**Background**

Film schools, college media courses and small video workshops want to film slowly indoors, close to people. They need a ducted 3-inch first-person-view quadcopter (a "cinewhoop"), sold from a catalogue as a built machine. Students will bump it into walls and repair it themselves with small hand tools.

**Goals**

- Carry 225 g on top: a 100 g battery and an action camera of up to 125 g in the customer's own soft mount.
- Run from a four-cell pack, 14.8 V nominal, drawing up to about 890 W.
- Lift at least three times its full take-off weight, in full-throttle bursts of 5 s.
- Hover for 3 minutes, fully loaded, on an 850 mAh pack.
- Let the pilot's camera be set before a flight anywhere from level to 35° up, and hold its angle in flight.
- Keep the blades out of reach from the side, with a padded outer edge.
- Let a user change a propeller or a broken guard without soldering.

**Constraints**

- Volume: 5,000 a year.
- Size: at most 230 mm wide and 240 mm long, antenna included.
- Mass: at most 320 g without battery and action camera.
- Landing: no lasting damage from landing on one corner at 20 g, fully loaded.
- Handling: a 50 N pull on the battery leads must not reach their solder joints on the circuit board.
- Environment: dry air, 0 to 40 °C.
- It must accept:
  - a battery 31 x 30 mm in section, with an XT60 plug;
  - a 19 mm wide pilot's camera with M2 side pivots and a lens reaching 16.5 mm ahead of them;
  - circuit boards on the 20 x 20 mm M2 pattern, and replacements on 30.5 x 30.5 mm M3;
  - a 5.8 GHz antenna with an SMA thread.

# The design

**What the machine has to lift and survive**

I budget 250 g for the machine. Adding up the pieces gives nearer 314 g, an estimate until one is weighed, so I size with the higher figure. With 225 g on top, take-off mass is 539 g, or 5.3 N. Hovering needs 1.32 N from each rotor, and three times the weight needs 4.0 N.

Landing on one corner at 20 g puts 0.539 x 9.81 x 20 = 106 N on one foot. The payload presses on its deck with 0.225 x 9.81 x 20 = 44 N.

**Fitting a body between four ducts**

A duct for a 3-inch propeller is 90 mm across its lip. The body must pass between the left and right ducts, because the 19 mm camera looks out between the front two.

A square layout on a 149 mm wheelbase has a pitch of 105.4 mm and leaves only 15.4 mm between lips. A wider square, 117.4 mm each way, makes room but adds 26 mm to the length over the ducts. I stretch the layout across instead: rotors 117.4 mm apart sideways and 91.7 mm lengthwise. That leaves 27.4 mm for the body and 1.7 mm between front and rear lips. The boards, up to 38 x 39 mm, sit in the wider space where the four circles part.

One large moulding could combine frame and ducts, but one cracked rim would scrap it. I use flat plates with four separate ducts.

**Plates and arms**

The bottom plate is 4 mm woven glass-epoxy (FR4), drilled and routed in one piece with its arms. Carbon laminate would be lighter and stiffer. It also conducts, beside bare solder joints, and screens the radio aerials. I accept the extra mass and an arm that rings at about 200 Hz, an estimate to be tested. Hover at 21,000 rpm is 350 Hz, so the rotors pass through the arm's frequency as they start. A 3 mm arm would ring at about 130 Hz, further from hover, but it is too weak.

Each arm is 19.4 mm wide at its root, 11 mm up to the motor and 7 mm beyond it, to keep it small in the propeller's wash. The critical section is where the 11 mm part begins, 57.5 mm from the foot's centre. There 106 N gives 106 x 57.5 / (11 x 4² / 6) = 208 MPa. The laminate bears about 400 MPa along its fibres; a 3 mm plate would see about 400 MPa when only the foot's outer edge touches, with nothing in hand. The windows in the body leave solid bands 17 mm wide near the arm roots.

The M2 screws from below are 7 mm long: 6 mm would leave only 2 mm of thread in the motors, and 8 mm would reach their windings. Foam feet 5 mm high keep the screw heads 3 mm off the floor.

The top plate, camera plates and brace are 2 mm phenolic laminate, routed. The top plate rests on eight aluminium standoffs, 5 mm across and 25 mm long. That height suits both the camera's swing and the board stack, whose posts end 2.2 mm below the top plate.

The action camera's mount is screwed to a base of 2 mm aluminium, which the four front top screws hold clear of the lens notch. A strap there could reach a front propeller. The base has four M3 threads, 16 mm apart each way. They lie over solid parts of the top plate, which stop a screw that is too long before it meets the pilot's camera.

**Ducts that break alone**

The ducts are injection-moulded ABS. At 20,000 a year from one shape, a mould is the natural choice. Each is 28 mm high with a 1.2 mm wall, 0.6° of draft and a rolled inlet lip. The propeller tips run 1.9 mm from the bore, and the blades stay below the lip.

Three M2 screws from below enter brass inserts in 6 mm bosses. They go in dry, because thread locker attacks ABS. A notch at the bottom edge passes the motor leads, so a duct lifts off without unsoldering. The top plate's waist clears the lips by 0.3 mm, so it can stay on. A 4 mm foam strip wraps 306° of each duct. The hard lip stands 0.3 mm proud of it and would touch a flat wall first, so a second 4 mm strip covers the outward 160°.

**Rotors**

Direct drive suits this speed, and a gearbox would only add noise and mass. Each motor has a 17 x 7 mm stator wound for 3,600 rpm/V, which gives 60 / (2π x 3,600) = 2.65 mN m per ampere.

- **Needed:** I estimate 4.4 N of thrust at 38,000 rpm for 15 A, which is 0.040 N m.
- **Available:** the controller's 20 A peak gives 0.053 N m.
- **Voltage:** 38,000 rpm generates 10.6 V, leaving 4.2 V of the 14.8 V for losses.

The bell is 7075 aluminium, turned and milled in one piece with its M5 propeller stud. A steel ring bonded to it closes the magnetic path and holds the magnets against spinning out. Motor torque passes from ring to bell to propeller, so the 3 mm hardened shaft carries no torque. Two 3 x 6 x 2.5 mm bearings carry it, and an E-clip under the lower one takes the thrust.

Rotors are balanced within 5 mg. At 9 mm radius and 38,000 rpm that leaves 0.7 N of shake. The clockwise rotors have left-handed studs and black nuts, so drag tightens all four nuts.

The propellers are moulded polycarbonate, one mould for each hand.

**Camera tilt without a mechanism**

A servo would add mass and wiring for an angle set once a flight. Two upright plates squeeze the camera instead. Screws with a locking patch press on rubber washers with about 25 N each, so a finger can tilt it and friction holds it. Travel runs from 23° down, just before the lens rim meets the deck, to 40° up. A notch in the top plate's nose clears the lens.

**Power, boards and cables**

The speed controller sits lowest, close to the motor and battery leads. The flight controller and video transmitter stand above it on 5 mm posts. The bottom plate carries both required hole patterns.

Three 20 AWG leads run along each arm under tape. Two 14 AWG battery leads run aft and are tied to a brace before they rise through the tail notch, so a pull loads the brace and not the solder on the speed controller. A nylon mount on the tail standoffs holds the antenna socket, light board and receiver aerials.

The battery lies on a 2 mm rubber pad under a 20 mm strap. It must not reach forward of the pad: the heads of the front top screws stand 1.7 mm higher than the rubber and could dent its cells, which may then catch fire. The model has no stop against that yet, and needs one before release. The strap is 220 mm long, because a longer loose end could reach a rear propeller.

**Building and repairing it**

1. Build and balance the motors, then screw them to the bottom plate.
2. Fit the board posts and speed controller, solder the leads and tape them down.
3. Stack the other boards, then fit the receiver and brace.
4. Add the camera bay, standoffs, tail mount and ducts.
5. Close with the top plate and the action camera's base, then add pad, strap, antenna, plug and feet.
6. Fit the propellers last, after checking motor directions.

A propeller comes off with one nut. A duct needs the battery and that propeller off, and three screws out. For either at the front, the action camera may have to come off first.

**Check against the brief**

- **Payload 225 g:** met for strength. The top plate is most heavily stressed at its rear windows, which leave 14 mm of width on a 53.5 mm span. With the whole load there it sees 44 x 53.5 / 4 / (14 x 2² / 6) = 63 MPa, and the laminate bears about 100 MPa. The action camera's mount is screwed to its base, since one that is only tied or taped can work loose and drop on people or into a propeller. A mount with other holes must be drilled to the base's four threads, and its screws set with thread locker. Whether customers' own mounts allow that is still to be asked of the buyer.
- **Supply:** not shown; the motors take an estimated 4 x 15 A x 14.8 V = 888 W, the boards add a few watts, and a full pack gives 16.8 V. The draw must be measured, and the throttle capped if it is higher.
- **Thrust:** 17.6 / 5.3 = 3.3 times the weight by estimate; to be tested.
- **5 s bursts:** to be tested. The controller has no heat sink and may lose about 16 W at full throttle. Each motor may lose up to 15 x 4.2 = 63 W, so its windings' heat must be measured too.
- **Hover time:** about 10.8 A drains 80% of 850 mAh in 3.8 minutes; to be tested.
- **Camera tilt:** the range is met, at 40° up. Holding in flight is to be tested.
- **Blades guarded from the side:** met; the duct wall ends 28 - 16.5 - 6 = 5.5 mm above the propellers. They remain open above and below.
- **Padded edge:** met ahead and at the sides. On the outward sides the foam is 8 mm thick and stands 8 - 4 - 0.3 = 3.7 mm ahead of the lip, so a flat wall ahead or at the side meets foam first. Behind, the antenna stands 124.8 - 94.6 = 30 mm beyond the foam and meets a wall before it; it must be moved in or padded. Where the ducts face each other and the body, the lip still stands 0.3 mm proud.
- **Repair without soldering:** met for propellers and ducts.
- **Size:** met, at 215 x 219 mm of 230 x 240 mm, with the antenna's stalk bent up.
- **Mass:** about 314 g of the 320 g allowed, by estimate; to be confirmed by weighing. The fourth millimetre of bottom plate takes 14 g of it, the second foam strips 7 g and the action camera's base 5 g.
- **Corner landing:** to be tested. If only the foot's outer edge touches, stress rises to 106 x 63.5 / (11 x 4² / 6) = 230 MPa. The arms lie 19° off the cross axis, so the weave cannot follow them all and the laminate bears less than 400 MPa there. The foam may crush until the duct screw beyond it lands, which gives 106 x 67.5 / (11 x 4² / 6) = 244 MPa. The strength at 19° must be found before release, and the arms widened if it falls short.
- **50 N lead pull:** the brace holds it, at 50 x 20 / 4 / (21 x 2² / 6) = 18 MPa of about 100 MPa, but the tie's grip on silicone leads is to be tested.
- **Boards, battery, camera and antenna fit:** met, with both hole patterns, a 32 mm pad for the 31 mm battery, 19 mm between the camera plates and an SMA socket.
- **Environment:** met for dry air, and only that, since the windings are open for cooling. Running at 0 and 40 °C is to be tested.
- **5,000 a year:** not shown; the time to balance 20,000 rotors is to be worked out.

There is no fuse or switch. Pulling the plug is the only isolation, which instructors must teach.

design.py (build123d, millimetres) builds the pieces and their assembly, and ends with product, the parts list, where each made piece names the folder of its shop programs. Its other words: bodies: what moves as one, the first standing still; joins: how the copies of a body hold; joints: a tree, each at 0 in the pose drawn; holds_by: the pair that keeps a setting, or hand, or load; cables: drawn only; order: each copy with the way it comes from, and how far; show: about six seconds of the product at work; yearly: how many are made in a year; spec: the ratings, loads, sizes and flows of such a product; drives: what moves each axis; tools: tool points with their payload; balances: it walks, flies, swims or balances. Part 1 of 2:

FILE: design.py
"""Ducted 3-inch cinewhoop quadcopter. The nose points to -y; +x is the machine's left."""
import math

from build123d import *


# ---- Layout
WHEELBASE, DIAGONAL_ANGLE, ARM_SWEEP = 149, 38, 19
MOTOR_X = WHEELBASE / 2 * math.cos(math.radians(DIAGONAL_ANGLE))
MOTOR_Y = WHEELBASE / 2 * math.sin(math.radians(DIAGONAL_ANGLE))
# side, end, hand (1 = anticlockwise from above), angle of a blade, angle of a spoke pair
ROTORS = {"front left": (1, -1, 1, -17, -20), "front right": (-1, -1, -1, 0, -52),
          "rear right": (-1, 1, 1, -17, -85), "rear left": (1, 1, -1, 31, -25)}
FOOT_L, FOOT_W, FOOT_H, FOOT_AT = 12, 7, 5, 28
BOTTOM_T, TOP_T, STANDOFF_L, STANDOFF_D = 4, 2, 25, 5
DECK = FOOT_H + BOTTOM_T
CEILING = DECK + STANDOFF_L
ROOF = CEILING + TOP_T
M2_CLEAR, M3_CLEAR = 2.2, 3.2
NOSE_POST, FRONT_POST, TAIL_POST = (11, -72), (11.7, -26.5), (8, 81.5)
REAR_POST = (11.7, 28)
STANDOFFS = [(s * x, y) for x, y in (NOSE_POST, FRONT_POST, REAR_POST, TAIL_POST) for s in (1, -1)]
STANDOFF_THREAD, STANDOFF_CORE = 7, 2.5  # the core hole runs right through

CORNER_R, WINDOW_R = 2, 0.8
TOP_HALF = [(4.5, -66), (7.8, -75.5), (14.2, -75.5), (14.2, -68), (13.4, -60), (13.4, -37), (19, -19), (19, 19),
            (15.6, 30), (13.2, 39), (11.5, 85.3), (4.9, 85.3), (3.6, 71.3)]
TOP_PAIRS = [[(2, -34.5), (5.5, -29.6), (9.5, -33.3), (9.5, -45.2), (2, -41.5)],
             [(2.2, -47), (8.8, -50.2), (5.6, -60.4), (2.2, -60.4)],
             [(2.2, 47), (8.7, 47), (8, 65), (3.6, 65)]]
TOP_MIDDLES = [[(1.2, -5.5), (4.8, -11.5), (2.9, -19)], [(2, 16), (4.8, 26), (2.9, 31)]]
# The action camera's base; its threads lie over solid parts of the top plate, which stop a screw that is too long
MOUNT_BASE_T, MOUNT_BASE_MIDDLE = 2, [(4.5, -59), (4.5, -31)]
MOUNT_BASE_HALF = [(4.5, -66), (7.8, -75.5), (14.2, -75.5), (14.2, -68), (12, -60), (12, -37), (15.8, -29), (15.8, -22.3)]
MOUNT_THREADS = [(s * 8, y) for s in (1, -1) for y in (-63, -47)]
BOTTOM_HALF = [(4.5, -74.5), (9, -77), (14.3, -77), (14.3, -66), (13.4, -60), (13.4, -30), (19, -24), (19, 24),
               (13.2, 30), (13.2, 68), (11.6, 85.3), (4.9, 85.3), (3, 83)]
# The windows leave solid bands across the body where the arms' roots meet it
BOTTOM_PAIRS = [[(2, -35), (7, -37), (8.8, -52), (2, -53)], [(9, -4), (14.5, -9), (14.5, 9), (9, 4)], [(2, 35), (7, 37), (7, 47), (2, 47)],
                [(2, 60), (6.5, 60), (8.5, 70), (7.5, 76), (2, 76)]]
BOTTOM_MIDDLES = [[(3, -18), (6.5, -14), (6.5, 14), (3, 18)]]
ARM_HALF = [(-54, 9.7), (-34.5, 9.7), (-29.5, 5.5), (0, 5.5)]
ARM_TIP_W, MOTOR_PAD_D, CLIP_HOLE_D = 7, 18, 6.6
STACK_PITCH, WIDE_STACK_PITCH = 20, 30.5  # the standard 20 x 20 M2 and 30.5 x 30.5 M3 board patterns
BRACE_Y, BRACE_SIZE, BRACE_T, TIE_SLOT_X, TIE_SLOT = 54, 25.5, 2, 3.9, (4.4, 1.7)
STRAP_Y, STRAP_W, STRAP_T, STRAP_X = 8, 20, 1.3, 10.5
# Slots and pad are cut wide under the pack: the taut webbing rises at 30 degrees to its corners and draws it on to the rubber
SLOT_INSIDE, SLOT_W, SLOT_L = 9.3, 6, STRAP_W + 1.5

# ---- Camera: the standard 19 mm micro camera with M2 pivots
CAMERA_W, CAMERA_BACK, CAMERA_FRONT, LENS_D, LENS_REACH = 19, 7, 2, 12, 16.5
CAMERA_Y, CAMERA_UP, CAMERA_TILT, CAMERA_TILTS = -61, 12, 35, (-23, 40)  # from stop to stop; it is flown at 0 to 40
CHEEK_T, CHEEK_L, CHEEK_WAIST, TAB_L, TAB_PITCH, TAB_PLAY = 2, 16.6, 2, 3.5, 7.2, 0.1
TAB_SLOT_L, TAB_DOWN, TAB_UP = 5, 2.5, 1  # the upper tabs end in pockets under the top plate
CHEEK_X = (CAMERA_W + CHEEK_T) / 2
# Screws with a locking patch squeeze rubber washers by a fifth, with about 25 N each: 6 N at the lens tilts the camera
WASHER_D, WASHER_T, WASHER_GAP = 5, 1, 0.8

# ---- Duct
DUCT_H, DUCT_BORE, DUCT_WALL, DUCT_DRAFT, LIP_D, LIP_R = 28, 78.8, 1.2, 0.6, 90, 4
THROAT_R = DUCT_BORE / 2 + (DUCT_H - LIP_R) * math.tan(math.radians(DUCT_DRAFT))
ROLL_R = LIP_D / 2 - THROAT_R - LIP_R
BOSS_AT, BOSS_D, BOSS_H, BOSS_ANGLES, ROOT_R = 38, 6, 7.5, (0, 170, 190), 0.4
INSERT_D, INSERT_L, INSERT_HOLE = 3, 4, 5  # the standard hole of an M2 heat-set insert, 0.3 to 0.5 under its knurl
LEAD_NOTCH = (7, 2.6)
FOAM_T, FOAM_H, FOAM_Z, FOAM_R, FOAM_WRAP = 4, 23, 1.5, 40.7, 306
FOAM_OUTWARD = 160  # the arc of the second layer, which stands ahead of the lip

# ---- Motor: heights from its foot, which has the standard four M2 on a 12 mm circle
FOOT_PCD, BASE_D, BASE_H, SCALLOP_D, SCALLOP_AT = 12, 16.5, 3, 6.5, 7.8
TUBE_D, SHOULDER_D, LAND_D = 7.6, 8.8, 5.2
BEARING_BORE, BEARING_D, BEARING_W, BALL_D = 3, 6, 2.5, 0.8  # the standard MR63 bearing
BEARING_SEAT_D, LEAD_IN = 5.99, 0.3  # the outer rings are pressed in, which takes 0.005 of their 0.008 to 0.013 of play
STATOR_D, STATOR_H, STATOR_Z, TEETH, TOOTH_W, COIL_END = 17, 7, 5, 9, 1.7, 1.3
STATOR_TOP = STATOR_Z + STATOR_H
POLES, AIR_GAP, MAGNET_ARC, GLUE = 12, 0.2, 21, 0.04
BELL_D, RING_BORE, RING_Z, RIM_Z, RIM_TOP, RIM_BORE = 22, 19.9, 4.6, 13.8, 14.4, 18
SPIGOT_D, COMB_H, POCKET_ARC = RING_BORE - GLUE, 1.2, MAGNET_ARC + 0.4  # bonded into the flux ring before balancing; its teeth space the magnets
COMB_Z = STATOR_TOP - COMB_H
SPOKE_PAIRS, SPOKE_W, SPOKE_PITCH, SPOKE_Z, SPOKE_KNEE = 5, 1.1, 4.2, 13.8, (8.2, 15.6)
SEAT_D, SEAT_Z, STUD_D, STUD_L, STUD_THREAD, DIMPLE_D = 9, 16.5, 5, 13, 8.4, 1.6  # the standard M5 propeller stud
STUD_ROOT_R, STUD_END, STUD_TOP = 0.3, 0.4, SEAT_Z + STUD_L
LOCK_NUT_H, LOCK_NUT_FLANGE, LOCK_NUT_AF = 5.8, 11, 8  # a low lock nut: one and a half pitches of the stud stand out of it
HUB_D, COLLAR_D, COLLAR_T, SHAFT_TOP, SHAFT_END = 8, 4, 0.5, 18.5, -2.1
HUB_Z = STATOR_TOP + COLLAR_T
# The shaft slides in the bearings. The bell is pressed down to its collar, and only the hub is tight (H7/u6): in the stud the shaft is a free pilot
JOURNAL_D, SHAFT_PRESS_D, PRESS_TOP = 2.99, 3.024, 15.7
SHIM_T, CLIP_D, CLIP_T, CLIP_GROOVE = 0.4, 2.3, 0.6, 0.65

# ---- Propeller
PROP_HUB_D, PROP_HUB_H, PROP_BORE, BLADES, CAMBER, TRAILING_EDGE = 12, 6, 5.05, 3, 0.05, 0.4
# The gate's scar lies below the nut's seat in a dimple; there is one between each two blades, for balance
GATE_AT, GATE_DIMPLE_D, GATE_DIMPLE_DEPTH, GATE_DIMPLE_DRAFT = 4.2, 2.2, 0.6, 10
BLADE_WALL, TAIL_TAPER = 1.05, 1.5  # the blade keeps the wall that polycarbonate fills, up to the taper of its tail
AEROFOIL_NOSE = [(0.35, 1), (0.2, 0.96), (0.09, 0.79), (0.022, 0.44), (0, 0)]  # share of the chord, share of the thickness
# The sections' centroids lie on one line, which rises as thrust and centrifugal pull share it, so that the root is not bent
BLADE_Z, CONING = 2.5, 0.8
# Radius, chord, blade angle, sweep and thickness; the first rows flare into the hub
# 76 mm of pitch: 1.3 N each to hover at 21,000 rpm; 4.4 N at 38,000 rpm takes 15 A
BLADE = [(3.1, 10, 14, 0, 4), (5.6, 8.8, 21, 0, 2.9), (8.5, 9.3, 29, 0, 2.2), (12, 11.6, 33, 0.3, 1.8), (16, 13.2, 32, 0.6, 1.6),
         (21, 12.7, 28, 0.4, 1.4), (27, 10.7, 24, 0.1, 1.2), (32, 8.4, 21, -0.1, 1.1), (36, 6.4, 19, -0.4, 1.1), (37.6, 5, 18, -0.5, 1.1)]

# ---- Board stack: the flight controller stands on nylon posts; the rotors are balanced, and its firmware filters their frequency out
POST_AF, POST_L, POST_STUD, POST_THREAD, NUT_H = 4, 5, 5, 4.5, 2
ESC_W, ESC_L, ESC_T, FC_W, FC_T, VTX_W, VTX_T, BOARD_R = 38, 39, 1.6, 29, 1.2, 27, 1, 3
ESC_Z = DECK + POST_L
FC_Z = ESC_Z + ESC_T + POST_L
VTX_Z = FC_Z + FC_T + POST_L
PHASE_X, PHASE_YS, PHASE_HOLE, BATTERY_PAD, BATTERY_HOLE = 17.4, (2, 7.5, 13), 1.4, (7.3, 15.5), 2.8
CAN_D, CAN_L, CAN_PITCH, CAN_LEG_Y, CAN_LEG_D = 10, 16, 5, 14.5, 0.6
SOCKET_AT, SIDE_SOCKET_Y, ESC_SOCKET_Y, VIDEO_PAD_Y, VIDEO_PAD_PITCH = 11.2, 3.95, 10.8, -13.1, 1.7
SOCKET_MOUTH, SOCKET_UP = 2.6, 1.5  # the standard JST SH socket
RECEIVER = (12, 21.5, 3.5)
MOTOR_LEAD_D, BATTERY_LEAD_D, WIRE_D = 1.8, 3.5, 0.8  # 20 and 14 AWG in 200 C silicone; 30 AWG for signals
TAPE_FROM, TAPE_W, TAPE_T = -28.5, 17, 0.2
LEAD_TIE_Z, LEAD_BUNDLE, VIDEO_HOLE = 18.5, 2, 0.7

# ---- Tail
SHELF_UP, SHELF_T, SLEEVE_D, SLEEVE_BORE, MOUNT_DRAFT = 11.5, 2, 7.8, 5.3, 0.5
SLEEVE_L = STANDOFF_L - 0.2  # the plates seat on the standoffs, not on the sleeves
WING_X, AERIAL_HOLE, EAR_W, EAR_TOP, TAIL_INSERT_L, TAIL_INSERT_HOLE = 14, 1.6, 6, 21.5, 3, 3.6
# The antenna socket points rearward through a bulkhead behind the sleeves, which hold its hexagon; nut and plug have 13 free for a spanner
BULKHEAD_Y, BULKHEAD_T, SMA_UP = 86, 2.2, 5
SMA_D, SMA_PITCH, SMA_HOLE, SMA_AF, SMA_L, SMA_NUT_T, SMA_GRIP, SMA_PLUG_L = 6.35, 0.706, 6.5, 7.94, 10, 1.8, 5, 8  # the standard SMA, 1/4-36
SMA_FLANGE_T, SMA_TAIL = 2, 7
TAIL_BOARD_Y, TAIL_BOARD_UP, TAIL_BOARD, LED_AT = 88.5, 18.5, (35, 13, 1.2), (13.8, -2.5)
EAR_HOLES = (TAIL_BOARD_UP, TAIL_BOARD_UP - INSERT_D - 1.3)  # the lower one cores the ear out
BUZZER_Y, BUZZER_PITCH, BUZZER_HOLE, TAIL_PAD_Y, TAIL_PAD_PITCH, TAIL_SCREW_HOLE = -0.8, 4, 0.9, 4.2, 1.6, 2.4
STALK_D, STALK_BEND_R, ANTENNA_LEAN, STALK_SLEEVE, CAP_D, CAP_H, CAP_FOOT = 3.2, 10, 7, 13, 24.6, 23, 26  # the soft stalk is bent up by hand
PLUG_FACE, PLUG_WAY, PLUG_ACROSS = (5, 60, 90.5), (0.2, -0.5, 0.84), (0.84, -0.34, -0.42)
XT60_W, XT60_T, XT60_L, XT60_COVER, XT60_PITCH, XT60_WELL = 15.6, 8.1, 16, 6.5, 7.2, 8  # the standard XT60 plug
GRIP_GROOVES, GRIP_PITCH, GRIP_DEPTH = 3, 1.6, 0.35

# ---- Battery pad and strap
PAD_T, PAD_SLOT_W, PAD_NOTCH_D, PAD_SCALLOP_R = 2, 3, 7.2, 7.2
PAD_HALF = [(16, -21.7), (16, 20), (12.2, 39), (11.2, 71.2)]
PAD_PAIRS = [[(2, 49), (8.6, 49), (8.1, 68), (4.9, 68)]]
PAD_MIDDLES = [[(1.6, -5), (7, -18.4)], [(1.6, 15), (5, 28)]]
BUCKLE_BARS, BUCKLE_D = ((-22, 49), (-25.2, 59)), 3
# x, z and radius of each turn of the webbing; anticlockwise is positive
STRAP_TURNS = [(-12.5, 44.6, 0), (*BUCKLE_BARS[0], 2.2), (-13.5, 38.7, -3), (-9.1, 34.7, 1.4), (9.1, 34.7, 1.4), (14.5, 38.5, -4),
               (9, 53, 11), (-3, 53.5, 20.5), (-14, 61, 9), (*BUCKLE_BARS[1], -2.2), (-14, 61, -10.4), (-3, 53.5, -21.9),
               (9, 53, -12.4), (21.4, 51, 0)]

ON_FLOOR = (Align.CENTER, Align.CENTER, Align.MIN)
HANGING = (Align.CENTER, Align.CENTER, Align.MAX)


def polar(radius, angle):
    return radius * math.cos(math.radians(angle)), radius * math.sin(math.radians(angle))


def square(pitch, y=0):
    return [(sx * pitch / 2, y + sy * pitch / 2) for sx in (1, -1) for sy in (-1, 1)]


def whole(half):
    """A symmetric outline from its +x half."""
    return half + [(-x, y) for x, y in reversed(half)]


def arm_place(side, end, z=0):
    """On a motor's axis, with x pointing outward along its arm."""
    sweep = side * end * ARM_SWEEP
    return Location((side * MOTOR_X, end * MOTOR_Y, z), (0, 0, sweep if side > 0 else 180 + sweep))


def on_arms(points):
    return [tuple((arm_place(side, end) * Pos(*p)).position)[:2] for side, end, *_ in ROTORS.values() for p in points]


MOTOR_HOLES = [polar(FOOT_PCD / 2, 45 + 90 * k) for k in range(4)]
BOSSES = [polar(BOSS_AT, angle) for angle in BOSS_ANGLES]
TABS = [(s * CHEEK_X, CAMERA_Y + e * TAB_PITCH / 2) for s in (1, -1) for e in (1, -1)]
STRAP_SLOTS = [(s * (SLOT_INSIDE + SLOT_W / 2), STRAP_Y) for s in (1, -1)]


def corners(sketch):
    """The vertices of a sketch at which its edges do not run on smoothly."""
    def way(edge, vertex):
        return edge.tangent_at(0 if (edge.position_at(0) - Vector(vertex)).length < 1e-4 else 1)
    found = []
    for vertex in sketch.vertices():
        a, b = [e for e in sketch.edges() if any((Vector(v) - Vector(vertex)).length < 1e-4 for v in e.vertices())]
        if abs(way(a, vertex).dot(way(b, vertex))) < 0.9999:
            found.append(vertex)
    return found


def rounded(points, radius):
    """A polygon with rounded corners, facing up."""
    if sum(a[0] * b[1] - a[1] * b[0] for a, b in zip(points, points[1:] + points[:1])) < 0:
        points = points[::-1]
    with BuildSketch() as shape:
        Polygon(*points, align=None)
        fillet(corners(shape.sketch_local), radius)
    return shape.sketch


def windows(pairs, middles):
    outlines = [[(s * x, y) for x, y in pair] for pair in pairs for s in (1, -1)] + [whole(half) for half in middles]
    return [rounded(outline, WINDOW_R) for outline in outlines]


def turned(profile):
    """A half section (radius, z) to be revolved about z."""
    with BuildSketch(Plane.XZ) as half:
        Polygon(*profile, align=None)
    return half.sketch


def hexagon(across_flats, z=0):
    with BuildSketch(Plane.XY.offset(z)) as shape:
        RegularPolygon(across_flats / 2, 6, major_radius=False)
    return shape.sketch


def ring(bore, outside, height):
    with BuildPart() as part:
        Cylinder(outside / 2, height, align=ON_FLOOR)
        Cylinder(bore / 2, height, align=ON_FLOOR, mode=Mode.SUBTRACT)
    return part.part


# ---------------------------------------------------------------- frame
def tab_slots():
    with BuildSketch() as slots:
        with Locations(*TABS):
            SlotOverall(TAB_SLOT_L, CHEEK_T + 2 * TAB_PLAY, rotation=90)
    return slots.sketch


def make_bottom_plate():
    with BuildSketch() as arm:
        Polygon(*[(u, -v) for u, v in ARM_HALF], *reversed(ARM_HALF), align=None)
        Circle(MOTOR_PAD_D / 2)
        with Locations((BOSS_AT / 2, 0)):
            SlotCenterToCenter(BOSS_AT, ARM_TIP_W)
    with BuildPart() as plate:
        with BuildSketch() as outline:
            Polygon(*whole(BOTTOM_HALF), align=None)
            with Locations(*[arm_place(side, end) for side, end, *_ in ROTORS.values()]):
                add(arm.sketch)
            fillet(corners(outline.sketch_local), CORNER_R)
            add(windows(BOTTOM_PAIRS, BOTTOM_MIDDLES), mode=Mode.SUBTRACT)
            add(tab_slots(), mode=Mode.SUBTRACT)
        extrude(amount=BOTTOM_T)
        with Locations(*STANDOFFS, *square(WIDE_STACK_PITCH)):
            Hole(M3_CLEAR / 2)
        with Locations(*on_arms(MOTOR_HOLES + BOSSES), *square(STACK_PITCH), *square(STACK_PITCH, BRACE_Y)):
            Hole(M2_CLEAR / 2)
        with Locations(*on_arms([(0, 0)])):
            Hole(CLIP_HOLE_D / 2)
    return plate.part


def make_top_plate():
    with BuildPart() as plate:
        with BuildSketch():
            add(rounded(whole(TOP_HALF), CORNER_R + 0.8))
            add(windows(TOP_PAIRS, TOP_MIDDLES), mode=Mode.SUBTRACT)
            with Locations(*STRAP_SLOTS):
                RectangleRounded(SLOT_W, SLOT_L, WINDOW_R, mode=Mode.SUBTRACT)
        extrude(amount=TOP_T)
        extrude(tab_slots(), amount=TAB_UP + TAB_PLAY, mode=Mode.SUBTRACT)
        with Locations(*STANDOFFS):
            Hole(M3_CLEAR / 2)
    return plate.part


def make_action_camera_base():
    """Lies on the nose of the top plate, under the four front top screws."""
    with BuildPart() as plate:
        with BuildSketch():
            add(rounded(whole(MOUNT_BASE_HALF), CORNER_R + 0.8))
            add(windows([], [MOUNT_BASE_MIDDLE]), mode=Mode.SUBTRACT)
        extrude(amount=MOUNT_BASE_T)
        with Locations(*STANDOFFS[:4]):
            Hole(M3_CLEAR / 2)
        with Locations(*MOUNT_THREADS):
            Hole(1.5)
    return plate.part


def make_camera_plate():
    """Lies flat: x runs along the body from the pivot, y upward from the deck."""
    middle = STANDOFF_L / 2
    tabs = [(e * TAB_PITCH / 2, -TAB_DOWN) for e in (1, -1)]
    reliefs = [(x + s * (TAB_L / 2 + WINDOW_R), y) for x, _ in tabs for s in (1, -1) for y in (0, STANDOFF_L)]
    with BuildPart() as plate:
        with BuildSketch():
            Polygon(*whole([(CHEEK_L / 2, 0), (CHEEK_L / 2, 4), (CHEEK_L / 2 - CHEEK_WAIST, middle),
                            (CHEEK_L / 2, STANDOFF_L - 4), (CHEEK_L / 2, STANDOFF_L)]), align=None)
            with Locations(*tabs):
                Rectangle(TAB_L, TAB_DOWN + STANDOFF_L + TAB_UP, align=(Align.CENTER, Align.MIN))
            with Locations(*reliefs):
                Circle(WINDOW_R, mode=Mode.SUBTRACT)
            with Locations((0, 0), (0, STANDOFF_L)):
                Rectangle(TAB_PITCH - TAB_L - 2 * WINDOW_R, 2 * WINDOW_R, mode=Mode.SUBTRACT)
        extrude(amount=CHEEK_T)
        with Locations((0, CAMERA_UP)):
            Hole(M2_CLEAR / 2)
    return plate.part


def make_brace():
    with BuildPart() as plate:
        with BuildSketch():
            RectangleRounded(BRACE_SIZE, BRACE_SIZE, BOARD_R)
            with Locations((TIE_SLOT_X, 0), (-TIE_SLOT_X, 0)):
                SlotOverall(*TIE_SLOT, rotation=90, mode=Mode.SUBTRACT)
        extrude(amount=BRACE_T)
        with Locations(*square(STACK_PITCH)):
            Hole(M2_CLEAR / 2)
    return plate.part


def make_standoff():
    r, edge = STANDOFF_D / 2, 0.2
    bore = [(1.5, 0), (1.5, STANDOFF_THREAD), (STANDOFF_CORE / 2, STANDOFF_THREAD)]
    with BuildPart() as post:
        revolve(turned([*bore[::-1], (r - edge, 0), (r, edge), (r, STANDOFF_L - edge), (r - edge, STANDOFF_L),
                        *[(x, STANDOFF_L - z) for x, z in bore]]), Axis.Z)
    return post.part


def make_foot():
    with BuildPart() as foot:
        with BuildSketch():
            RectangleRounded(FOOT_L, FOOT_W, 1)
        extrude(amount=FOOT_H)
    return foot.part


def make_battery_pad():
    with BuildPart() as pad:
        with BuildSketch():
            add(rounded(whole(PAD_HALF), WINDOW_R))
            add(windows(PAD_PAIRS, PAD_MIDDLES), mode=Mode.SUBTRACT)
            with Locations((STRAP_X, STRAP_Y), (-STRAP_X, STRAP_Y)):
                SlotCenterToCenter(STRAP_W, PAD_SLOT_W, rotation=90, mode=Mode.SUBTRACT)
            with Locations(*[(s * (STRAP_X + SLOT_W / 2), STRAP_Y) for s in (1, -1)]):
                Rectangle(SLOT_W, SLOT_L - 1, mode=Mode.SUBTRACT)
            with Locations(*[(s * FRONT_POST[0], FRONT_POST[1]) for s in (1, -1)]):
                Circle(PAD_SCALLOP_R, mode=Mode.SUBTRACT)
            with Locations(*[(s * (REAR_POST[0] + PAD_NOTCH_D / 2), REAR_POST[1]) for s in (1, -1)]):
                SlotCenterToCenter(PAD_NOTCH_D, PAD_NOTCH_D, mode=Mode.SUBTRACT)
        extrude(amount=PAD_T)
    return pad.part


# ---------------------------------------------------------------- duct
def make_duct():
    """x points outward along the arm; the motor leads pass the notch between the two inner bosses."""
    bore, lip, crest, straight = DUCT_BORE / 2, LIP_D / 2, THROAT_R + LIP_R, DUCT_H - LIP_R

    def on_bore(edge):
        return all(abs(math.hypot(p.X, p.Y) - bore) < 0.1 for p in edge.positions((0, 0.5, 1))) and 0.1 < (edge @ 0.5).Z < BOSS_H + 0.1

    with BuildPart() as duct:
        with BuildSketch():
            with PolarLocations(BOSS_AT + BOSS_D / 2, 1):
                SlotCenterToCenter(BOSS_D, BOSS_D)
        boss = extrude(amount=BOSS_H, taper=1, mode=Mode.PRIVATE)
        boss = boss.fillet(BOSS_D / 2 - 0.5, boss.edges().group_by(Axis.Z)[-1])
        with Locations(*[Rot(0, 0, angle) for angle in BOSS_ANGLES]):
            add(boss)
        Cylinder(bore + DUCT_WALL / 2, BOSS_H, align=ON_FLOOR, mode=Mode.INTERSECT)
        with BuildSketch(Plane.XZ):
            with BuildLine():
                Polyline((THROAT_R + DUCT_WALL, straight), (bore + DUCT_WALL, 0), (bore, 0), (THROAT_R, straight))
                RadiusArc((THROAT_R, straight), (crest, DUCT_H), LIP_R)
                RadiusArc((crest, DUCT_H), (lip, DUCT_H - ROLL_R), ROLL_R)
                Polyline((lip, DUCT_H - ROLL_R), (crest + 0.4, DUCT_H - ROLL_R), (crest, DUCT_H - DUCT_WALL))
                RadiusArc((crest, DUCT_H - DUCT_WALL), (THROAT_R + DUCT_WALL, straight), DUCT_WALL - LIP_R)
            make_face()
        revolve(axis=Axis.Z)
        fillet([e for e in duct.edges() if on_bore(e) and e.is_interior], ROOT_R)
        with Locations(*BOSSES):
            Cone(INSERT_D / 2, INSERT_D / 2 - 0.05, INSERT_HOLE, align=ON_FLOOR, mode=Mode.SUBTRACT)
        extrude(lead_notch(), amount=2 * DUCT_WALL, both=True, mode=Mode.SUBTRACT)
    return duct.part


def lead_notch():
    width, height = LEAD_NOTCH
    with BuildSketch(Plane.YZ.offset(-DUCT_BORE / 2 - DUCT_WALL / 2)) as notch:
        Trapezoid(width, height, 80, align=(Align.CENTER, Align.MIN))
        fillet(notch.vertices().group_by(Axis.Y)[-1], 1)
    return notch.sketch


def make_bumper():
    """A foam strip wrapped round the duct, open toward the body, with a second layer on the outward side."""
    middle, outside = FOAM_R + FOAM_T / 2, FOAM_R + 2 * FOAM_T
    with BuildPart() as foam:
        with BuildSketch(Plane.XZ.rotated((0, 0, -FOAM_WRAP / 2))):
            with Locations((FOAM_R, 0)):
                Rectangle(FOAM_T, FOAM_H, align=(Align.MIN, Align.MIN))
        revolve(axis=Axis.Z, revolution_arc=FOAM_WRAP)
        layer = revolve(turned([(middle, 0), (outside, 0), (outside, FOAM_H), (middle, FOAM_H)]), Axis.Z, FOAM_OUTWARD, mode=Mode.PRIVATE)
        with Locations(Rot(0, 0, -FOAM_OUTWARD / 2)):
            add(layer)
    return foam.part


# ---------------------------------------------------------------- propeller
def blade_section(row, hand):
    """An aerofoil with a round nose and a tapered tail: (y, height of the camber line, half the thickness) from the trailing edge on."""
    radius, chord, angle, sweep, thickness = row
    run, rise = polar(chord, angle)
    centroid = BLADE_Z + radius * math.tan(math.radians(CONING))
    tail, shoulder = 1 - TAIL_TAPER / chord, max(BLADE_WALL, thickness / 2)
    stations = [(1, TRAILING_EDGE), ((1 + tail) / 2, 0.6 * shoulder + 0.4 * TRAILING_EDGE), (tail, shoulder),
                ((tail + 0.35) / 2, 0.7 * thickness + 0.3 * shoulder), *[(back, share * thickness) for back, share in AEROFOIL_NOSE]]
    return [(hand * (sweep + (0.5 - back) * run), centroid + (0.47 - back) * rise + CAMBER * chord * (4 * back * (1 - back) - 0.75),
             across / 2 * chord / run) for back, across in stations]


def propeller(hand):
    with BuildPart() as blade:
        for row in BLADE:
            points = blade_section(row, hand)
            outline = [Vector(y, z + t) for y, z, t in points] + [Vector(y, z - t) for y, z, t in points[-2::-1]]
            with BuildSketch(Plane.YZ.offset(row[0])):
                with BuildLine():
                    add(Edge.make_spline(outline, parameters=list(range(len(outline)))))
                    Line(outline[-1], outline[0])
                make_face()
        loft()
    r, bore, middle, draft, lead = PROP_HUB_D / 2, PROP_BORE / 2, PROP_HUB_H / 2, 0.05, STUD_ROOT_R + 0.1
    with BuildPart() as prop:
        revolve(turned([(bore, lead), (bore + lead, 0), (r - draft, 0), (r, middle), (r - draft, PROP_HUB_H), (bore, PROP_HUB_H)]), Axis.Z)
        with PolarLocations(0, BLADES):
            add(blade.part)
        with BuildSketch(Plane.XY.offset(PROP_HUB_H)):
            with PolarLocations(GATE_AT, BLADES, start_angle=180):
                Circle(GATE_DIMPLE_D / 2)
        extrude(amount=-GATE_DIMPLE_DEPTH, taper=GATE_DIMPLE_DRAFT, mode=Mode.SUBTRACT)
    return prop.part


def make_propeller_ccw():
    return propeller(1)


def make_propeller_cw():
    return propeller(-1)


# ---------------------------------------------------------------- motor
def make_motor_base():
    seat, land, tube, lead = BEARING_SEAT_D / 2, LAND_D / 2, TUBE_D / 2, LEAD_IN
    with BuildPart() as base:
        revolve(turned([(seat + lead, 0), (BASE_D / 2 - 0.3, 0), (BASE_D / 2, 0.3), (BASE_D / 2, BASE_H), (SHOULDER_D / 2, BASE_H),
                        (SHOULDER_D / 2, STATOR_Z), (tube, STATOR_Z), (tube, STATOR_TOP - 0.2), (tube - 0.2, STATOR_TOP),
                        (seat + lead, STATOR_TOP), (seat, STATOR_TOP - lead), (seat, STATOR_TOP - BEARING_W),
                        (land, STATOR_TOP - BEARING_W), (land, BEARING_W), (seat, BEARING_W), (seat, lead)]), Axis.Z)
        with PolarLocations(SCALLOP_AT, 4):
            Cylinder(SCALLOP_D / 2, BASE_H, align=ON_FLOOR, mode=Mode.SUBTRACT)
        with Locations(*MOTOR_HOLES):
            Cylinder(1, BASE_H, align=ON_FLOOR, mode=Mode.SUBTRACT)
    return base.part


def bell_windows():
    """The openings between the spokes: a slot inside each pair, a triangle between two pairs."""
    with BuildSketch() as openings:
        Circle(RIM_BORE / 2)
        Circle(SEAT_D / 2, mode=Mode.SUBTRACT)
        with PolarLocations(0, SPOKE_PAIRS):
            with Locations((BELL_D / 4 + 1.5, SPOKE_PITCH / 2), (BELL_D / 4 + 1.5, -SPOKE_PITCH / 2)):
                Rectangle(BELL_D / 2 - 3, SPOKE_W, mode=Mode.SUBTRACT)
        fillet(openings.vertices(), WINDOW_R)
    return openings.sketch


def magnet_pockets():
    """The gaps between the teeth of the bell's spigot."""
    with BuildSketch() as pockets:
        with PolarLocations(0, POLES):
            Polygon(*[polar(radius, side * POCKET_ARC / 2) for radius, side in ((7, -1), (12.5, -1), (12.5, 1), (7, 1))], align=None)
    return pockets.sketch


def make_bell():
    """The spoked top of the rotor, in one piece with the propeller stud."""
    r, stud, hole, spigot, lead = BELL_D / 2, STUD_D / 2, BEARING_BORE / 2, SPIGOT_D / 2, LEAD_IN
    with BuildPart() as bell:
        revolve(turned([(0, SHAFT_TOP + 2.1), (hole - 0.1, SHAFT_TOP + 1.3), (hole - 0.1, SHAFT_TOP + 0.4), (hole, SHAFT_TOP + 0.4),
                        (hole, HUB_Z + lead), (hole + lead, HUB_Z), (HUB_D / 2, HUB_Z),
                        (HUB_D / 2, SPOKE_Z), (RIM_BORE / 2, SPOKE_Z), (RIM_BORE / 2, COMB_Z), (spigot - lead, COMB_Z),
                        (spigot, COMB_Z + lead), (spigot, RIM_Z), (r, RIM_Z), (r, RIM_TOP - 0.3), (r - 0.3, RIM_TOP),
                        (RIM_BORE / 2 + 0.3, RIM_TOP), SPOKE_KNEE, (SEAT_D / 2, SEAT_Z), (stud, SEAT_Z), (stud, STUD_TOP - STUD_END),
                        (stud - STUD_END, STUD_TOP), (DIMPLE_D / 2, STUD_TOP), (0, STUD_TOP - 0.3 * DIMPLE_D)]), Axis.Z)
        fillet(bell.edges().filter_by_position(Axis.Z, SEAT_Z, SEAT_Z).sort_by(SortBy.LENGTH)[0], STUD_ROOT_R)
        extrude(bell_windows(), amount=SEAT_Z + 1, mode=Mode.SUBTRACT)
        extrude(magnet_pockets(), amount=STATOR_TOP, mode=Mode.SUBTRACT)
    return bell.part


def make_left_hand_bell():
    """For the clockwise rotors: its thread is left-handed, so that the propeller's drag tightens the nut."""
    return make_bell()


def make_flux_ring():
    return ring(RING_BORE, BELL_D, RIM_Z - RING_Z)


def make_shaft():
    """The collar bears on the upper inner ring; collar and clip groove alone set the rotor's end float."""
    press, journal, collar, groove, lead = SHAFT_PRESS_D / 2, JOURNAL_D / 2, COLLAR_D / 2, CLIP_D / 2, LEAD_IN
    low = -SHIM_T - CLIP_GROOVE
    with BuildPart() as shaft:
        revolve(turned([(0, SHAFT_END), (journal - lead, SHAFT_END), (journal, SHAFT_END + lead), (journal, low), (groove, low),
                        (groove, -SHIM_T), (journal, -SHIM_T), (journal, STATOR_TOP), (collar, STATOR_TOP), (collar, HUB_Z), (press, HUB_Z),
                        (press, PRESS_TOP), (journal, PRESS_TOP), (journal, SHAFT_TOP - lead), (journal - lead, SHAFT_TOP), (0, SHAFT_TOP)]), Axis.Z)
    return shaft.part


def make_stator_core():
    r = STATOR_D / 2
    with BuildPart() as core:
        with BuildSketch():
            Circle(r)
            Circle(r - 0.9, mode=Mode.SUBTRACT)
            with PolarLocations(r, TEETH, start_angle=180 / TEETH):
                Rectangle(3, 1.1, mode=Mode.SUBTRACT)
            with PolarLocations(r / 2 + 1.8, TEETH):
                Rectangle(3.8, TOOTH_W)
            Circle(SHOULDER_D / 2 + 0.3)
            Circle((TUBE_D + GLUE) / 2, mode=Mode.SUBTRACT)
        extrude(amount=STATOR_H)
    return core.part


def make_stator_winding():
    """Nine coils and the ring of links that joins them in three phases."""
    with BuildPart() as coil:
        with BuildSketch(Plane.YZ.offset(SHOULDER_D / 2 + 0.6)):
            with Locations((0, STATOR_H / 2)):
                RectangleRounded(2 * TOOTH_W, STATOR_H + 2 * COIL_END, 1.4)
                Rectangle(TOOTH_W, STATOR_H, mode=Mode.SUBTRACT)
        extrude(amount=2.3)
    with BuildPart() as winding:
        revolve(turned([(5.2, -1), (5.9, -1), (5.9, -0.3), (5.2, -0.3)]), Axis.Z)
        with PolarLocations(0, TEETH):
            add(coil.part)
    return winding.part


def make_magnet():
    inner, outer = STATOR_D / 2 + AIR_GAP, (RING_BORE - GLUE) / 2
    with BuildPart() as magnet:
        revolve(turned([(inner, 0), (outer, 0), (outer, STATOR_H), (inner, STATOR_H)]), Axis.Z, MAGNET_ARC)
    return magnet.part


def make_bearing_outer():
    """With its shields and its deep groove."""
    with BuildPart() as outer:
        add(ring(4.2, BEARING_D, BEARING_W))
        with Locations((0, 0, BEARING_W / 2)):
            Torus((BEARING_BORE + BEARING_D) / 4, BALL_D / 2 + 0.01, mode=Mode.SUBTRACT)
    return outer.part


def make_bearing_inner():
    """With the row of balls that holds it in the outer ring, drawn as one ring"""
    with BuildPart() as inner:
        add(ring(BEARING_BORE, 4.1, BEARING_W))
        with Locations((0, 0, BEARING_W / 2)):
            Torus((BEARING_BORE + BEARING_D) / 4, BALL_D / 2)
    return inner.part


def make_shim():
    return ring(BEARING_BORE + 0.05, COLLAR_D, SHIM_T)


def make_e_clip():
    with BuildPart() as clip:
        with BuildSketch():
            Circle(3)
            Circle(CLIP_D / 2, mode=Mode.SUBTRACT)
            Polygon((0, -0.97), (3, -1.3), (3, 1.3), (0, 0.97), align=None, mode=Mode.SUBTRACT)
        extrude(amount=CLIP_T)
    return clip.part


def make_propeller_nut():
    flats, flange, crown, bore = LOCK_NUT_AF / 2, LOCK_NUT_FLANGE / 2, LOCK_NUT_AF / 2 - 0.3, STUD_D / 2
    with BuildPart() as nut:
        extrude(hexagon(LOCK_NUT_AF), amount=4.1)
        revolve(turned([(0, 0), (flange, 0), (flange, 3.2), (flats - 0.1, 4.1), (0, 4.1)]), Axis.Z, mode=Mode.INTERSECT)
        revolve(turned([(0, 0), (flange, 0), (flange, 0.7), (crown, 1.6), (crown, LOCK_NUT_H - 0.5), (crown - 0.4, LOCK_NUT_H), (bore + 0.5, LOCK_NUT_H),
                        (bore + 0.5, LOCK_NUT_H - 0.3), (0, LOCK_NUT_H - 0.3)]), Axis.Z)  # the rim is rolled over the nylon ring
        Hole(bore)
    return nut.part


# ---------------------------------------------------------------- boards
def stack_board(width, length, thickness, lead_holes=()):
    with BuildPart() as board:
        with BuildSketch():
            RectangleRounded(width, length, BOARD_R)
        extrude(amount=thickness)
        with Locations(*square(STACK_PITCH)):
            Hole(M2_CLEAR / 2)
        for d, places in lead_holes:
            with Locations(*places):
                Hole(d / 2)
    return board.part


def make_speed_controller():
    phases = [(sx * PHASE_X, sy * y) for sx in (1, -1) for sy in (1, -1) for y in PHASE_YS]
    return stack_board(ESC_W, ESC_L, ESC_T, [(PHASE_HOLE, phases), (BATTERY_HOLE, [(s * BATTERY_PAD[0], BATTERY_PAD[1]) for s in (1, -1)])])


def make_flight_controller():
    return stack_board(FC_W, FC_W, FC_T, [(VIDEO_HOLE, [((k - 3) * VIDEO_PAD_PITCH, VIDEO_PAD_Y) for k in range(7)])])


def make_tail_board():
    with BuildPart() as board:
        with BuildSketch():
            RectangleRounded(*TAIL_BOARD[:2], 1)
        extrude(amount=TAIL_BOARD[2])
        with Locations((TAIL_POST[0], 0), (-TAIL_POST[0], 0)):
            Hole(TAIL_SCREW_HOLE / 2)
        with Locations((BUZZER_PITCH / 2, BUZZER_Y), (-BUZZER_PITCH / 2, BUZZER_Y)):
            Hole(BUZZER_HOLE / 2)
    return board.part


def make_video_transmitter():
    with BuildPart() as unit:
        add(stack_board(VTX_W, VTX_W, VTX_T))
        with Locations((0, 0, VTX_T)):
            Box(14, 14, 2, align=ON_FLOOR)  # screening can
            with Locations((0, -VTX_W / 2 + 2.2)):
                Box(8, 4.2, 2.9, align=ON_FLOOR)  # socket
            with Locations((4, VTX_W / 2 - 2.5)):
                Cylinder(1, 2, align=ON_FLOOR)  # coaxial socket
    return unit.part


def make_receiver():
    with BuildPart() as unit:
        Box(*RECEIVER, align=ON_FLOOR)
        fillet(unit.edges().filter_by(Axis.Y), 0.8)
    return unit.part


def make_capacitor():
    """Lies on the deck behind the speed controller; its legs reach under the board, whose underside is z = 0."""
    start = ESC_L / 2 + 1.5
    with BuildPart() as can:
        with BuildSketch(Plane.XZ.offset(-start)):
            with Locations((0, CAN_D / 2 - POST_L)):
                Circle(CAN_D / 2)
        extrude(amount=-CAN_L)
        fillet(can.edges().filter_by(GeomType.CIRCLE), 0.6)
        with BuildSketch(Plane.XZ.offset(-CAN_LEG_Y)):
            with Locations((CAN_PITCH / 2, -CAN_LEG_D / 2), (-CAN_PITCH / 2, -CAN_LEG_D / 2)):
                Circle(CAN_LEG_D / 2)
        extrude(amount=CAN_LEG_Y - start)
    return can.part


def make_stack_post():
    with BuildPart() as post:
        extrude(hexagon(POST_AF), amount=POST_L)
        Cylinder(1, POST_L + POST_STUD, align=ON_FLOOR)
        Cylinder(1, POST_THREAD, align=ON_FLOOR, mode=Mode.SUBTRACT)
    return post.part


# ---------------------------------------------------------------- camera
def make_camera():
    """Looks along z; the pivots lie on x."""
    r = LENS_D / 2
    with BuildPart() as camera:
        with BuildSketch(Plane.XY.offset(-CAMERA_BACK)):
            RectangleRounded(CAMERA_W, CAMERA_W, 1.5)
        extrude(amount=CAMERA_BACK + CAMERA_FRONT)
        revolve(turned([(0, 0), (7, 0), (7, CAMERA_FRONT + 2), (5.5, CAMERA_FRONT + 3.5), (5.5, 8), (4, 8), (4, 10), (r, 11),
                        (r, LENS_REACH - 0.4), (r - 0.4, LENS_REACH), (r - 1.2, LENS_REACH), (r - 1.2, LENS_REACH - 1),
                        (0, LENS_REACH - 1)]), Axis.Z)
        with Locations((0, 0, 6)):
            with PolarLocations(5.5, 24):
                Box(0.6, 0.6, 2, align=ON_FLOOR, mode=Mode.SUBTRACT)  # knurled lock ring
        with Locations((0, 4, -CAMERA_BACK)):
            Box(7, 3.5, 2, align=HANGING)  # socket
        with Locations(Plane.YZ.offset(CAMERA_W / 2), Plane.ZY.offset(CAMERA_W / 2)):
            Cylinder(1, 4, align=HANGING, mode=Mode.SUBTRACT)
    return camera.part


def make_camera_washer():
    return ring(M2_CLEAR, WASHER_D, WASHER_T)


def make_camera_lens():
    r = LENS_D / 2 - 1.2
    with BuildPart() as glass:
        with BuildSketch(Plane.XZ):
            with BuildLine():
                Polyline((0, 1.4), (0, 0), (r, 0), (r, 0.5))
                TangentArc((0, 1.4), (r, 0.5), tangent=(1, 0))
            make_face()
        revolve(axis=Axis.Z)
    return glass.part


# ---------------------------------------------------------------- tail
def make_tail_mount():
    """Slides over the two tail standoffs; z = 0 is the deck and y = 0 the line of the standoffs."""
    x, reach, back, taper = TAIL_POST[0], TAIL_BOARD_Y - TAIL_POST[1], BULKHEAD_Y - TAIL_POST[1], math.tan(math.radians(MOUNT_DRAFT))
    r, bore, above, below = SLEEVE_D / 2, SLEEVE_BORE / 2, (SLEEVE_L - SHELF_UP) * taper, SHELF_UP * taper
    with BuildPart() as sleeve:
        revolve(turned([(0, 0), (r - below, 0), (r, SHELF_UP), (r - above, SLEEVE_L), (0, SLEEVE_L)]), Axis.Z)
        with BuildSketch(Plane.XZ):
            with Locations((0, SHELF_UP)):
                Trapezoid(EAR_W, EAR_TOP - SHELF_UP, 90 - MOUNT_DRAFT, align=(Align.CENTER, Align.MIN))
        extrude(amount=-reach)
    with BuildPart() as core:
        revolve(turned([(0, 0), (bore + below, 0), (bore, SHELF_UP), (bore + above, SLEEVE_L), (0, SLEEVE_L)]), Axis.Z)
    with BuildPart() as mount:
        with BuildSketch(Plane.XY.offset(SHELF_UP)):
            add(rounded(whole([(x + 3, -5), (WING_X + 2.4, 1), (WING_X + 2.4, 5.6)]), 1.5))
        extrude(amount=SHELF_T)
        with BuildSketch(Plane.XZ.offset(-back)):
            Polygon(*whole([(x + 1 - below, 0), (x + 1, SHELF_UP)]), align=None)
        extrude(amount=BULKHEAD_T)
        with Locations((x, 0), (-x, 0)):
            add(sleeve.part)
            add(core.part, mode=Mode.SUBTRACT)
        shelf = [f for f in mount.faces().filter_by(Axis.Z) if abs(f.center().Z - SHELF_UP - SHELF_T) < 0.01]
        fillet([e for f in shelf for e in f.edges() if e.is_interior], ROOT_R)
        with Locations(Location((0, back, SMA_UP), (-90, 0, 0))):
            Cylinder(SMA_HOLE / 2, BULKHEAD_T, align=HANGING, mode=Mode.SUBTRACT)
        with Locations((WING_X, 3), (-WING_X, 3)):
            Hole(AERIAL_HOLE / 2)
        with Locations(*[Location((s * x, reach, z), (-90, 0, 0)) for s in (1, -1) for z in EAR_HOLES]):
            Cylinder(INSERT_D / 2, TAIL_INSERT_HOLE, align=HANGING, mode=Mode.SUBTRACT)
    return mount.part


def make_antenna_socket():
    """A straight SMA bulkhead socket; z = 0 bears on the bulkhead."""
    with BuildPart() as socket:
        Cylinder(SMA_D / 2, SMA_L, align=ON_FLOOR)
        extrude(hexagon(SMA_AF), amount=-SMA_FLANGE_T)
        Cylinder(1.5, SMA_TAIL, align=HANGING)
    return socket.part


def make_antenna_nut():
    with BuildPart() as nut:
        extrude(hexagon(SMA_AF), amount=SMA_NUT_T)
        Hole(SMA_D / 2)
    return nut.part


def make_antenna_plug():
    """The coupling nut, which turns on the stalk until it is tight."""
    flats = SMA_AF / 2
    with BuildPart() as plug:
        extrude(hexagon(SMA_AF, 1.5), amount=SMA_GRIP)
        revolve(turned([(0, 0), (flats - 0.1, 0), (flats - 0.1, SMA_PLUG_L - 1), (3, SMA_PLUG_L), (0, SMA_PLUG_L)]), Axis.Z)
        Cylinder(SMA_D / 2, SMA_GRIP, align=ON_FLOOR, mode=Mode.SUBTRACT)
    return plug.part


def antenna_top():
    """Where the stalk runs on straight after its bend, from the stalk's foot."""
    back, drop = polar(STALK_BEND_R, ANTENNA_LEAN)
    return Location((0, back, STALK_BEND_R - drop), (-ANTENNA_LEAN, 0, 0))


def make_antenna_stalk():
    sleeve = STALK_D / 2 + 0.7  # heat-shrink over the bend
    with BuildPart() as stalk:
        with BuildLine(Plane.YZ) as path:
            JernArc((0, 0), (1, 0), STALK_BEND_R, 90 - ANTENNA_LEAN)
        with BuildSketch(Plane.XZ):
            Circle(sleeve)
        sweep(path=path.line)
        with Locations(antenna_top()):
            Cylinder(sleeve, STALK_SLEEVE, align=ON_FLOOR)
            Cylinder(STALK_D / 2, CAP_FOOT + CAP_H - 2, align=ON_FLOOR)
    return stalk.part


def make_antenna_cap():
    r, neck, shoulder = CAP_D / 2, STALK_D / 2, CAP_H - 6.5
    with BuildPart() as cap:
        with BuildSketch(Plane.XZ) as half:
            Polygon((neck, 0), (3.2, 0), (4.6, 1.4), (r, shoulder), (r, CAP_H - 0.7), (r - 0.7, CAP_H), (r - 1.3, CAP_H), (r - 1.3, CAP_H - 0.3),
                    (0, CAP_H - 0.3), (0, CAP_H - 1.2), (r - 1, CAP_H - 1.2), (r - 1, shoulder), (3.7, 2), (neck, 2), align=None)
            fillet(half.vertices().filter_by_position(Axis.Y, shoulder, shoulder), 14)
        revolve(axis=Axis.Z)
    return cap.part


def make_antenna_disc():
    return ring(STALK_D, CAP_D - 4.6, 1)


def make_antenna_choke():
    return ring(STALK_D, 10, 1)


def xt60_outline(inset, z):
    w, t, cut = XT60_W / 2 - inset, XT60_T / 2 - inset, 2.6 - 0.6 * inset
    with BuildSketch(Plane.XY.offset(z)) as outline:
        add(rounded([(w, -t), (w, t), (cut - w, t), (-w, t - cut), (-w, cut - t), (cut - w, -t)], 0.5))
    return outline.sketch


def make_plug_housing():
    """z = 0 is the mouth."""
    with BuildPart() as housing:
        extrude(xt60_outline(0, 0), amount=-XT60_L)
        extrude(xt60_outline(-0.3, -XT60_L), amount=1.5)
        extrude(xt60_outline(0.8, 0), amount=-XT60_WELL, mode=Mode.SUBTRACT)
        with Locations(*[(0, s * (XT60_T / 2 - 1.1), -0.5) for s in (1, -1)]):
            Box(1, 1, XT60_WELL, align=HANGING)  # keys
        with Locations(*[(1, s * XT60_T / 2, 3.5 - XT60_L) for s in (1, -1)]):
            Box(9, 2 * GRIP_DEPTH, 3, align=ON_FLOOR, mode=Mode.SUBTRACT)  # finger recesses
        with Locations((XT60_PITCH / 2, 0), (-XT60_PITCH / 2, 0)):
            Hole(1.75)
    return housing.part


def make_plug_pin():
    with BuildPart() as pin:
        revolve(turned([(0, -XT60_L), (1.75, -XT60_L), (1.75, -1.6), (1.2, -1), (0.6, -1), (0.6, -6), (0, -6)]), Axis.Z)
        with PolarLocations(0, 2, angular_range=180):
            Box(4, 0.4, 5.5, align=HANGING, mode=Mode.SUBTRACT)
    return pin.part


def make_plug_cover():
    with BuildPart() as cover:
        extrude(xt60_outline(0, -XT60_L), amount=-XT60_COVER)
        with Locations(*[(0, s * XT60_T / 2, -XT60_L - GRIP_PITCH * (k + 1)) for s in (1, -1) for k in range(GRIP_GROOVES)]):
            Box(XT60_W, 2 * GRIP_DEPTH, GRIP_PITCH / 2, mode=Mode.SUBTRACT)
        with Locations((XT60_PITCH / 2, 0, -XT60_L), (-XT60_PITCH / 2, 0, -XT60_L)):
            Hole(BATTERY_LEAD_D / 2 + 0.3)
    return cover.part

# ---------------------------------------------------------------- strap, tape and tie
def make_strap():
    """Webbing that runs straight from turn to turn."""
    runs = []
    for (x0, z0, r0), (x1, z1, r1) in zip(STRAP_TURNS, STRAP_TURNS[1:]):
        heading = math.atan2(z1 - z0, x1 - x0) - math.asin((r1 - r0) / math.hypot(x1 - x0, z1 - z0))
        runs.append((Vector(math.cos(heading), math.sin(heading)), Vector(math.sin(heading), -math.cos(heading))))
    with BuildPart() as strap:
        with BuildSketch(Plane.XZ):
            with BuildLine():
                tips = []
                for side in (STRAP_T / 2, -STRAP_T / 2):
                    ends = [[Vector(x, z) + out * (r + side) for x, z, r in STRAP_TURNS[k:k + 2]] for k, (_, out) in enumerate(runs)]
                    for k, (start, end) in enumerate(ends):
                        Line(start, end)
                        if k + 1 < len(ends):
                            TangentArc(end, ends[k + 1][0], tangent=runs[k][0])
                    tips.append((ends[0][0], ends[-1][1]))
                for a, b in zip(*tips):
                    Line(a, b)
            make_face()
        extrude(amount=STRAP_W / 2, both=True)
    return strap.part


def make_buckle():
    low, high = (Vector(x, 0, z) for x, z in BUCKLE_BARS)
    span, width = (high - low).length, STRAP_W + BUCKLE_D + 1
    with BuildPart() as buckle:
        with BuildSketch(Plane((low + high) / 2, x_dir=(0, 1, 0), z_dir=Vector(0, 1, 0).cross(high - low))):
            RectangleRounded(width + BUCKLE_D, span + BUCKLE_D, BUCKLE_D + 0.4)
            RectangleRounded(width - BUCKLE_D, span - BUCKLE_D, 0.4, mode=Mode.SUBTRACT)
        extrude(amount=BUCKLE_D / 2, both=True)
        fillet([e for f in buckle.faces().sort_by(SortBy.AREA)[-2:] for e in f.edges()], BUCKLE_D / 2 - 0.1)
    return buckle.part


def make_lead_tape():
    """Wound round an arm and its three motor leads."""
    def section(more):
        w, h = ARM_HALF[-1][1] + more, MOTOR_LEAD_D + 0.1 + more
        return whole([(w, -BOTTOM_T - more), (w, more), (1.7 * MOTOR_LEAD_D + more, h)])
    with BuildPart() as tape:
        with BuildSketch(Plane.YZ.offset(TAPE_FROM)):
            Polygon(*section(TAPE_T), align=None)
            Polygon(*section(0), align=None, mode=Mode.SUBTRACT)
        extrude(amount=TAPE_W)
    return tape.part


def make_cable_tie():
    """Holds the two battery leads down on the brace, whose underside is z = 0."""
    band, inside, high = 0.9, 2 * TIE_SLOT_X - 0.9, BRACE_T + BATTERY_LEAD_D + 0.1
    with BuildPart() as tie:
        with BuildSketch(Plane.XZ):
            with Locations((0, high / 2)):
                RectangleRounded(inside + 2 * band, high + 2 * band, 1.1)
                RectangleRounded(inside, high, 0.2, mode=Mode.SUBTRACT)
        extrude(amount=1.25, both=True)
        with Locations((0, 0, high + band)):
            Box(4.5, 4.5, 3, align=ON_FLOOR)
    return tie.part


def make_camera_lead_tie():
    """Holds the three camera wires against a front standoff, whose axis is z."""
    band, inside = 0.9, STANDOFF_D
    with BuildPart() as tie:
        with BuildSketch():
            with Locations((LEAD_BUNDLE / 2, 0)):
                SlotCenterToCenter(LEAD_BUNDLE, inside + 2 * band)
                SlotCenterToCenter(LEAD_BUNDLE, inside, mode=Mode.SUBTRACT)
        extrude(amount=1.25, both=True)
        with Locations((-inside / 2 - band - 1.2, 0)):
            Box(3, 4.5, 4.5)
    return tie.part


# ---------------------------------------------------------------- screws
def screw(d, length, head, key):
    """head: the half section of the head, from its bearing face up."""
    top = head[-1][1]
    with BuildPart() as part:
        revolve(turned([(0, -length), (0.38 * d, -length), (d / 2, 0.12 * d - length), (d / 2, 0), *head, (0, top)]), Axis.Z)
        extrude(hexagon(key, top), amount=-0.6 * top, mode=Mode.SUBTRACT)
    return part.part


def make_frame_screw(length):
    return screw(3, length, [(2.85, 0), (2.85, 0.3), (2.55, 0.8), (2, 1.3), (1.3, 1.65)], 2)


def make_small_screw(length):
    return screw(2, length, [(1.9, 0), (1.9, 1.8), (1.75, 2)], 1.5)


def make_stack_nut():
    with BuildPart() as nut:
        extrude(hexagon(POST_AF), amount=NUT_H)
        Hole(1)
    return nut.part


def make_insert(length):
    with BuildPart() as insert:
        Cylinder(INSERT_D / 2, length, align=HANGING)
        Hole(1)
    return insert.part


# ---------------------------------------------------------------- places
UPSIDE_DOWN = Rot(180, 0, 0)
ARMS = [arm_place(side, end, DECK) for side, end, *_ in ROTORS.values()]
BELLS = [Location((side * MOTOR_X, end * MOTOR_Y, DECK), (0, 0, spokes)) for side, end, _, _, spokes in ROTORS.values()]
PROPS = [Location((side * MOTOR_X, end * MOTOR_Y, DECK + SEAT_Z), (0, 0, blade)) for side, end, _, blade, _ in ROTORS.values()]
BEARING_ZS = (0, STATOR_TOP - BEARING_W)
STACK, BRACE_POSTS = square(STACK_PITCH), square(STACK_PITCH, BRACE_Y)
CAMERA_AT = Location((0, CAMERA_Y, DECK + CAMERA_UP), (90 - CAMERA_TILT, 0, 0))
PIVOTS = [CAMERA_AT * Location((s * (CHEEK_X + CHEEK_T / 2), 0, 0), (0, s * 90, 0)) for s in (1, -1)]
SMA_AT = Location((0, BULKHEAD_Y - BULKHEAD_T, DECK + SMA_UP), (-90, 0, 30))
SMA_PLUG_AT = SMA_AT * Pos(0, 0, SMA_L - SMA_GRIP)
STALK_AT = Pos((SMA_PLUG_AT * Pos(0, 0, SMA_PLUG_L)).position)
CAP_AT = STALK_AT * antenna_top() * Pos(0, 0, CAP_FOOT)
PLUG_AT = Location(Plane(PLUG_FACE, x_dir=Vector(PLUG_WAY).cross(Vector(PLUG_ACROSS)).cross(Vector(PLUG_WAY)), z_dir=PLUG_WAY))
TAIL_BOARD_AT = Location((0, TAIL_BOARD_Y, DECK + TAIL_BOARD_UP), (-90, 0, 0))

if __name__ == "__main__":
    standoff, camera_plate, duct, bumper, insert, foot = make_standoff(), make_camera_plate(), make_duct(), make_bumper(), make_insert(INSERT_L), make_foot()
    base, core, winding, bell, flux_ring = make_motor_base(), make_stator_core(), make_stator_winding(), make_bell(), make_flux_ring()
    magnet, shaft, outer, inner, shim, clip = make_magnet(), make_shaft(), make_bearing_outer(), make_bearing_inner(), make_shim(), make_e_clip()
    ccw, cw, nut, tape = make_propeller_ccw(), make_propeller_cw(), make_propeller_nut(), make_lead_tape()
    post, stack_nut, pin, disc = make_stack_post(), make_stack_nut(), make_plug_pin(), make_antenna_disc()
    m3x8, m2x7, m2x6, m2x4 = make_frame_screw(8), make_small_screw(7), make_small_screw(6), make_small_screw(4)
    washer, short_insert, left_hand_bell = make_camera_washer(), make_insert(TAIL_INSERT_L), make_left_hand_bell()
    assembly = Compound(children=[
        Pos(0, 0, FOOT_H) * make_bottom_plate(),  # Bottom plate-1
        Pos(0, 0, CEILING) * make_top_plate(),  # Top plate-1
        Pos(0, 0, ROOF) * make_action_camera_base(),  # Action camera base-1
        *[Pos(x, y, DECK) * standoff for x, y in STANDOFFS],  # Standoff
        *[Pos(x, y, FOOT_H) * UPSIDE_DOWN * m3x8 for x, y in STANDOFFS],  # Bottom screw
        *[Pos(x, y, ROOF + (MOUNT_BASE_T if y < 0 else 0)) * m3x8 for x, y in STANDOFFS],  # Top screw
        *[arm * Pos(FOOT_AT, 0, -DECK) * foot for arm in ARMS],  # Foot
        Pos(0, 0, ROOF) * make_battery_pad(),  # Battery pad-1
        Pos(0, STRAP_Y, 0) * make_strap(),  # Strap-1
        Pos(0, STRAP_Y, 0) * make_buckle(),  # Buckle-1
        *[arm * duct for arm in ARMS],  # Duct
        *[arm * Pos(0, 0, FOAM_Z) * bumper for arm in ARMS],  # Bumper
        *[arm * Pos(x, y, 0) * UPSIDE_DOWN * insert for arm in ARMS for x, y in BOSSES],  # Duct insert
        *[arm * Pos(x, y, -BOTTOM_T) * UPSIDE_DOWN * m2x7 for arm in ARMS for x, y in BOSSES],  # Duct screw
        *[arm * base for arm in ARMS],  # Motor base
        *[arm * Pos(x, y, -BOTTOM_T) * UPSIDE_DOWN * m2x7 for arm in ARMS for x, y in MOTOR_HOLES],  # Motor screw
        *[arm * Pos(0, 0, STATOR_Z) * core for arm in ARMS],  # Stator core
        *[arm * Pos(0, 0, STATOR_Z) * winding for arm in ARMS],  # Stator winding
        *[arm * Pos(0, 0, z) * outer for arm in ARMS for z in BEARING_ZS],  # Bearing outer ring
        *[arm * Pos(0, 0, z) * inner for arm in ARMS for z in BEARING_ZS],  # Bearing inner ring
        *[place * bell for place in BELLS[0::2]],  # Bell
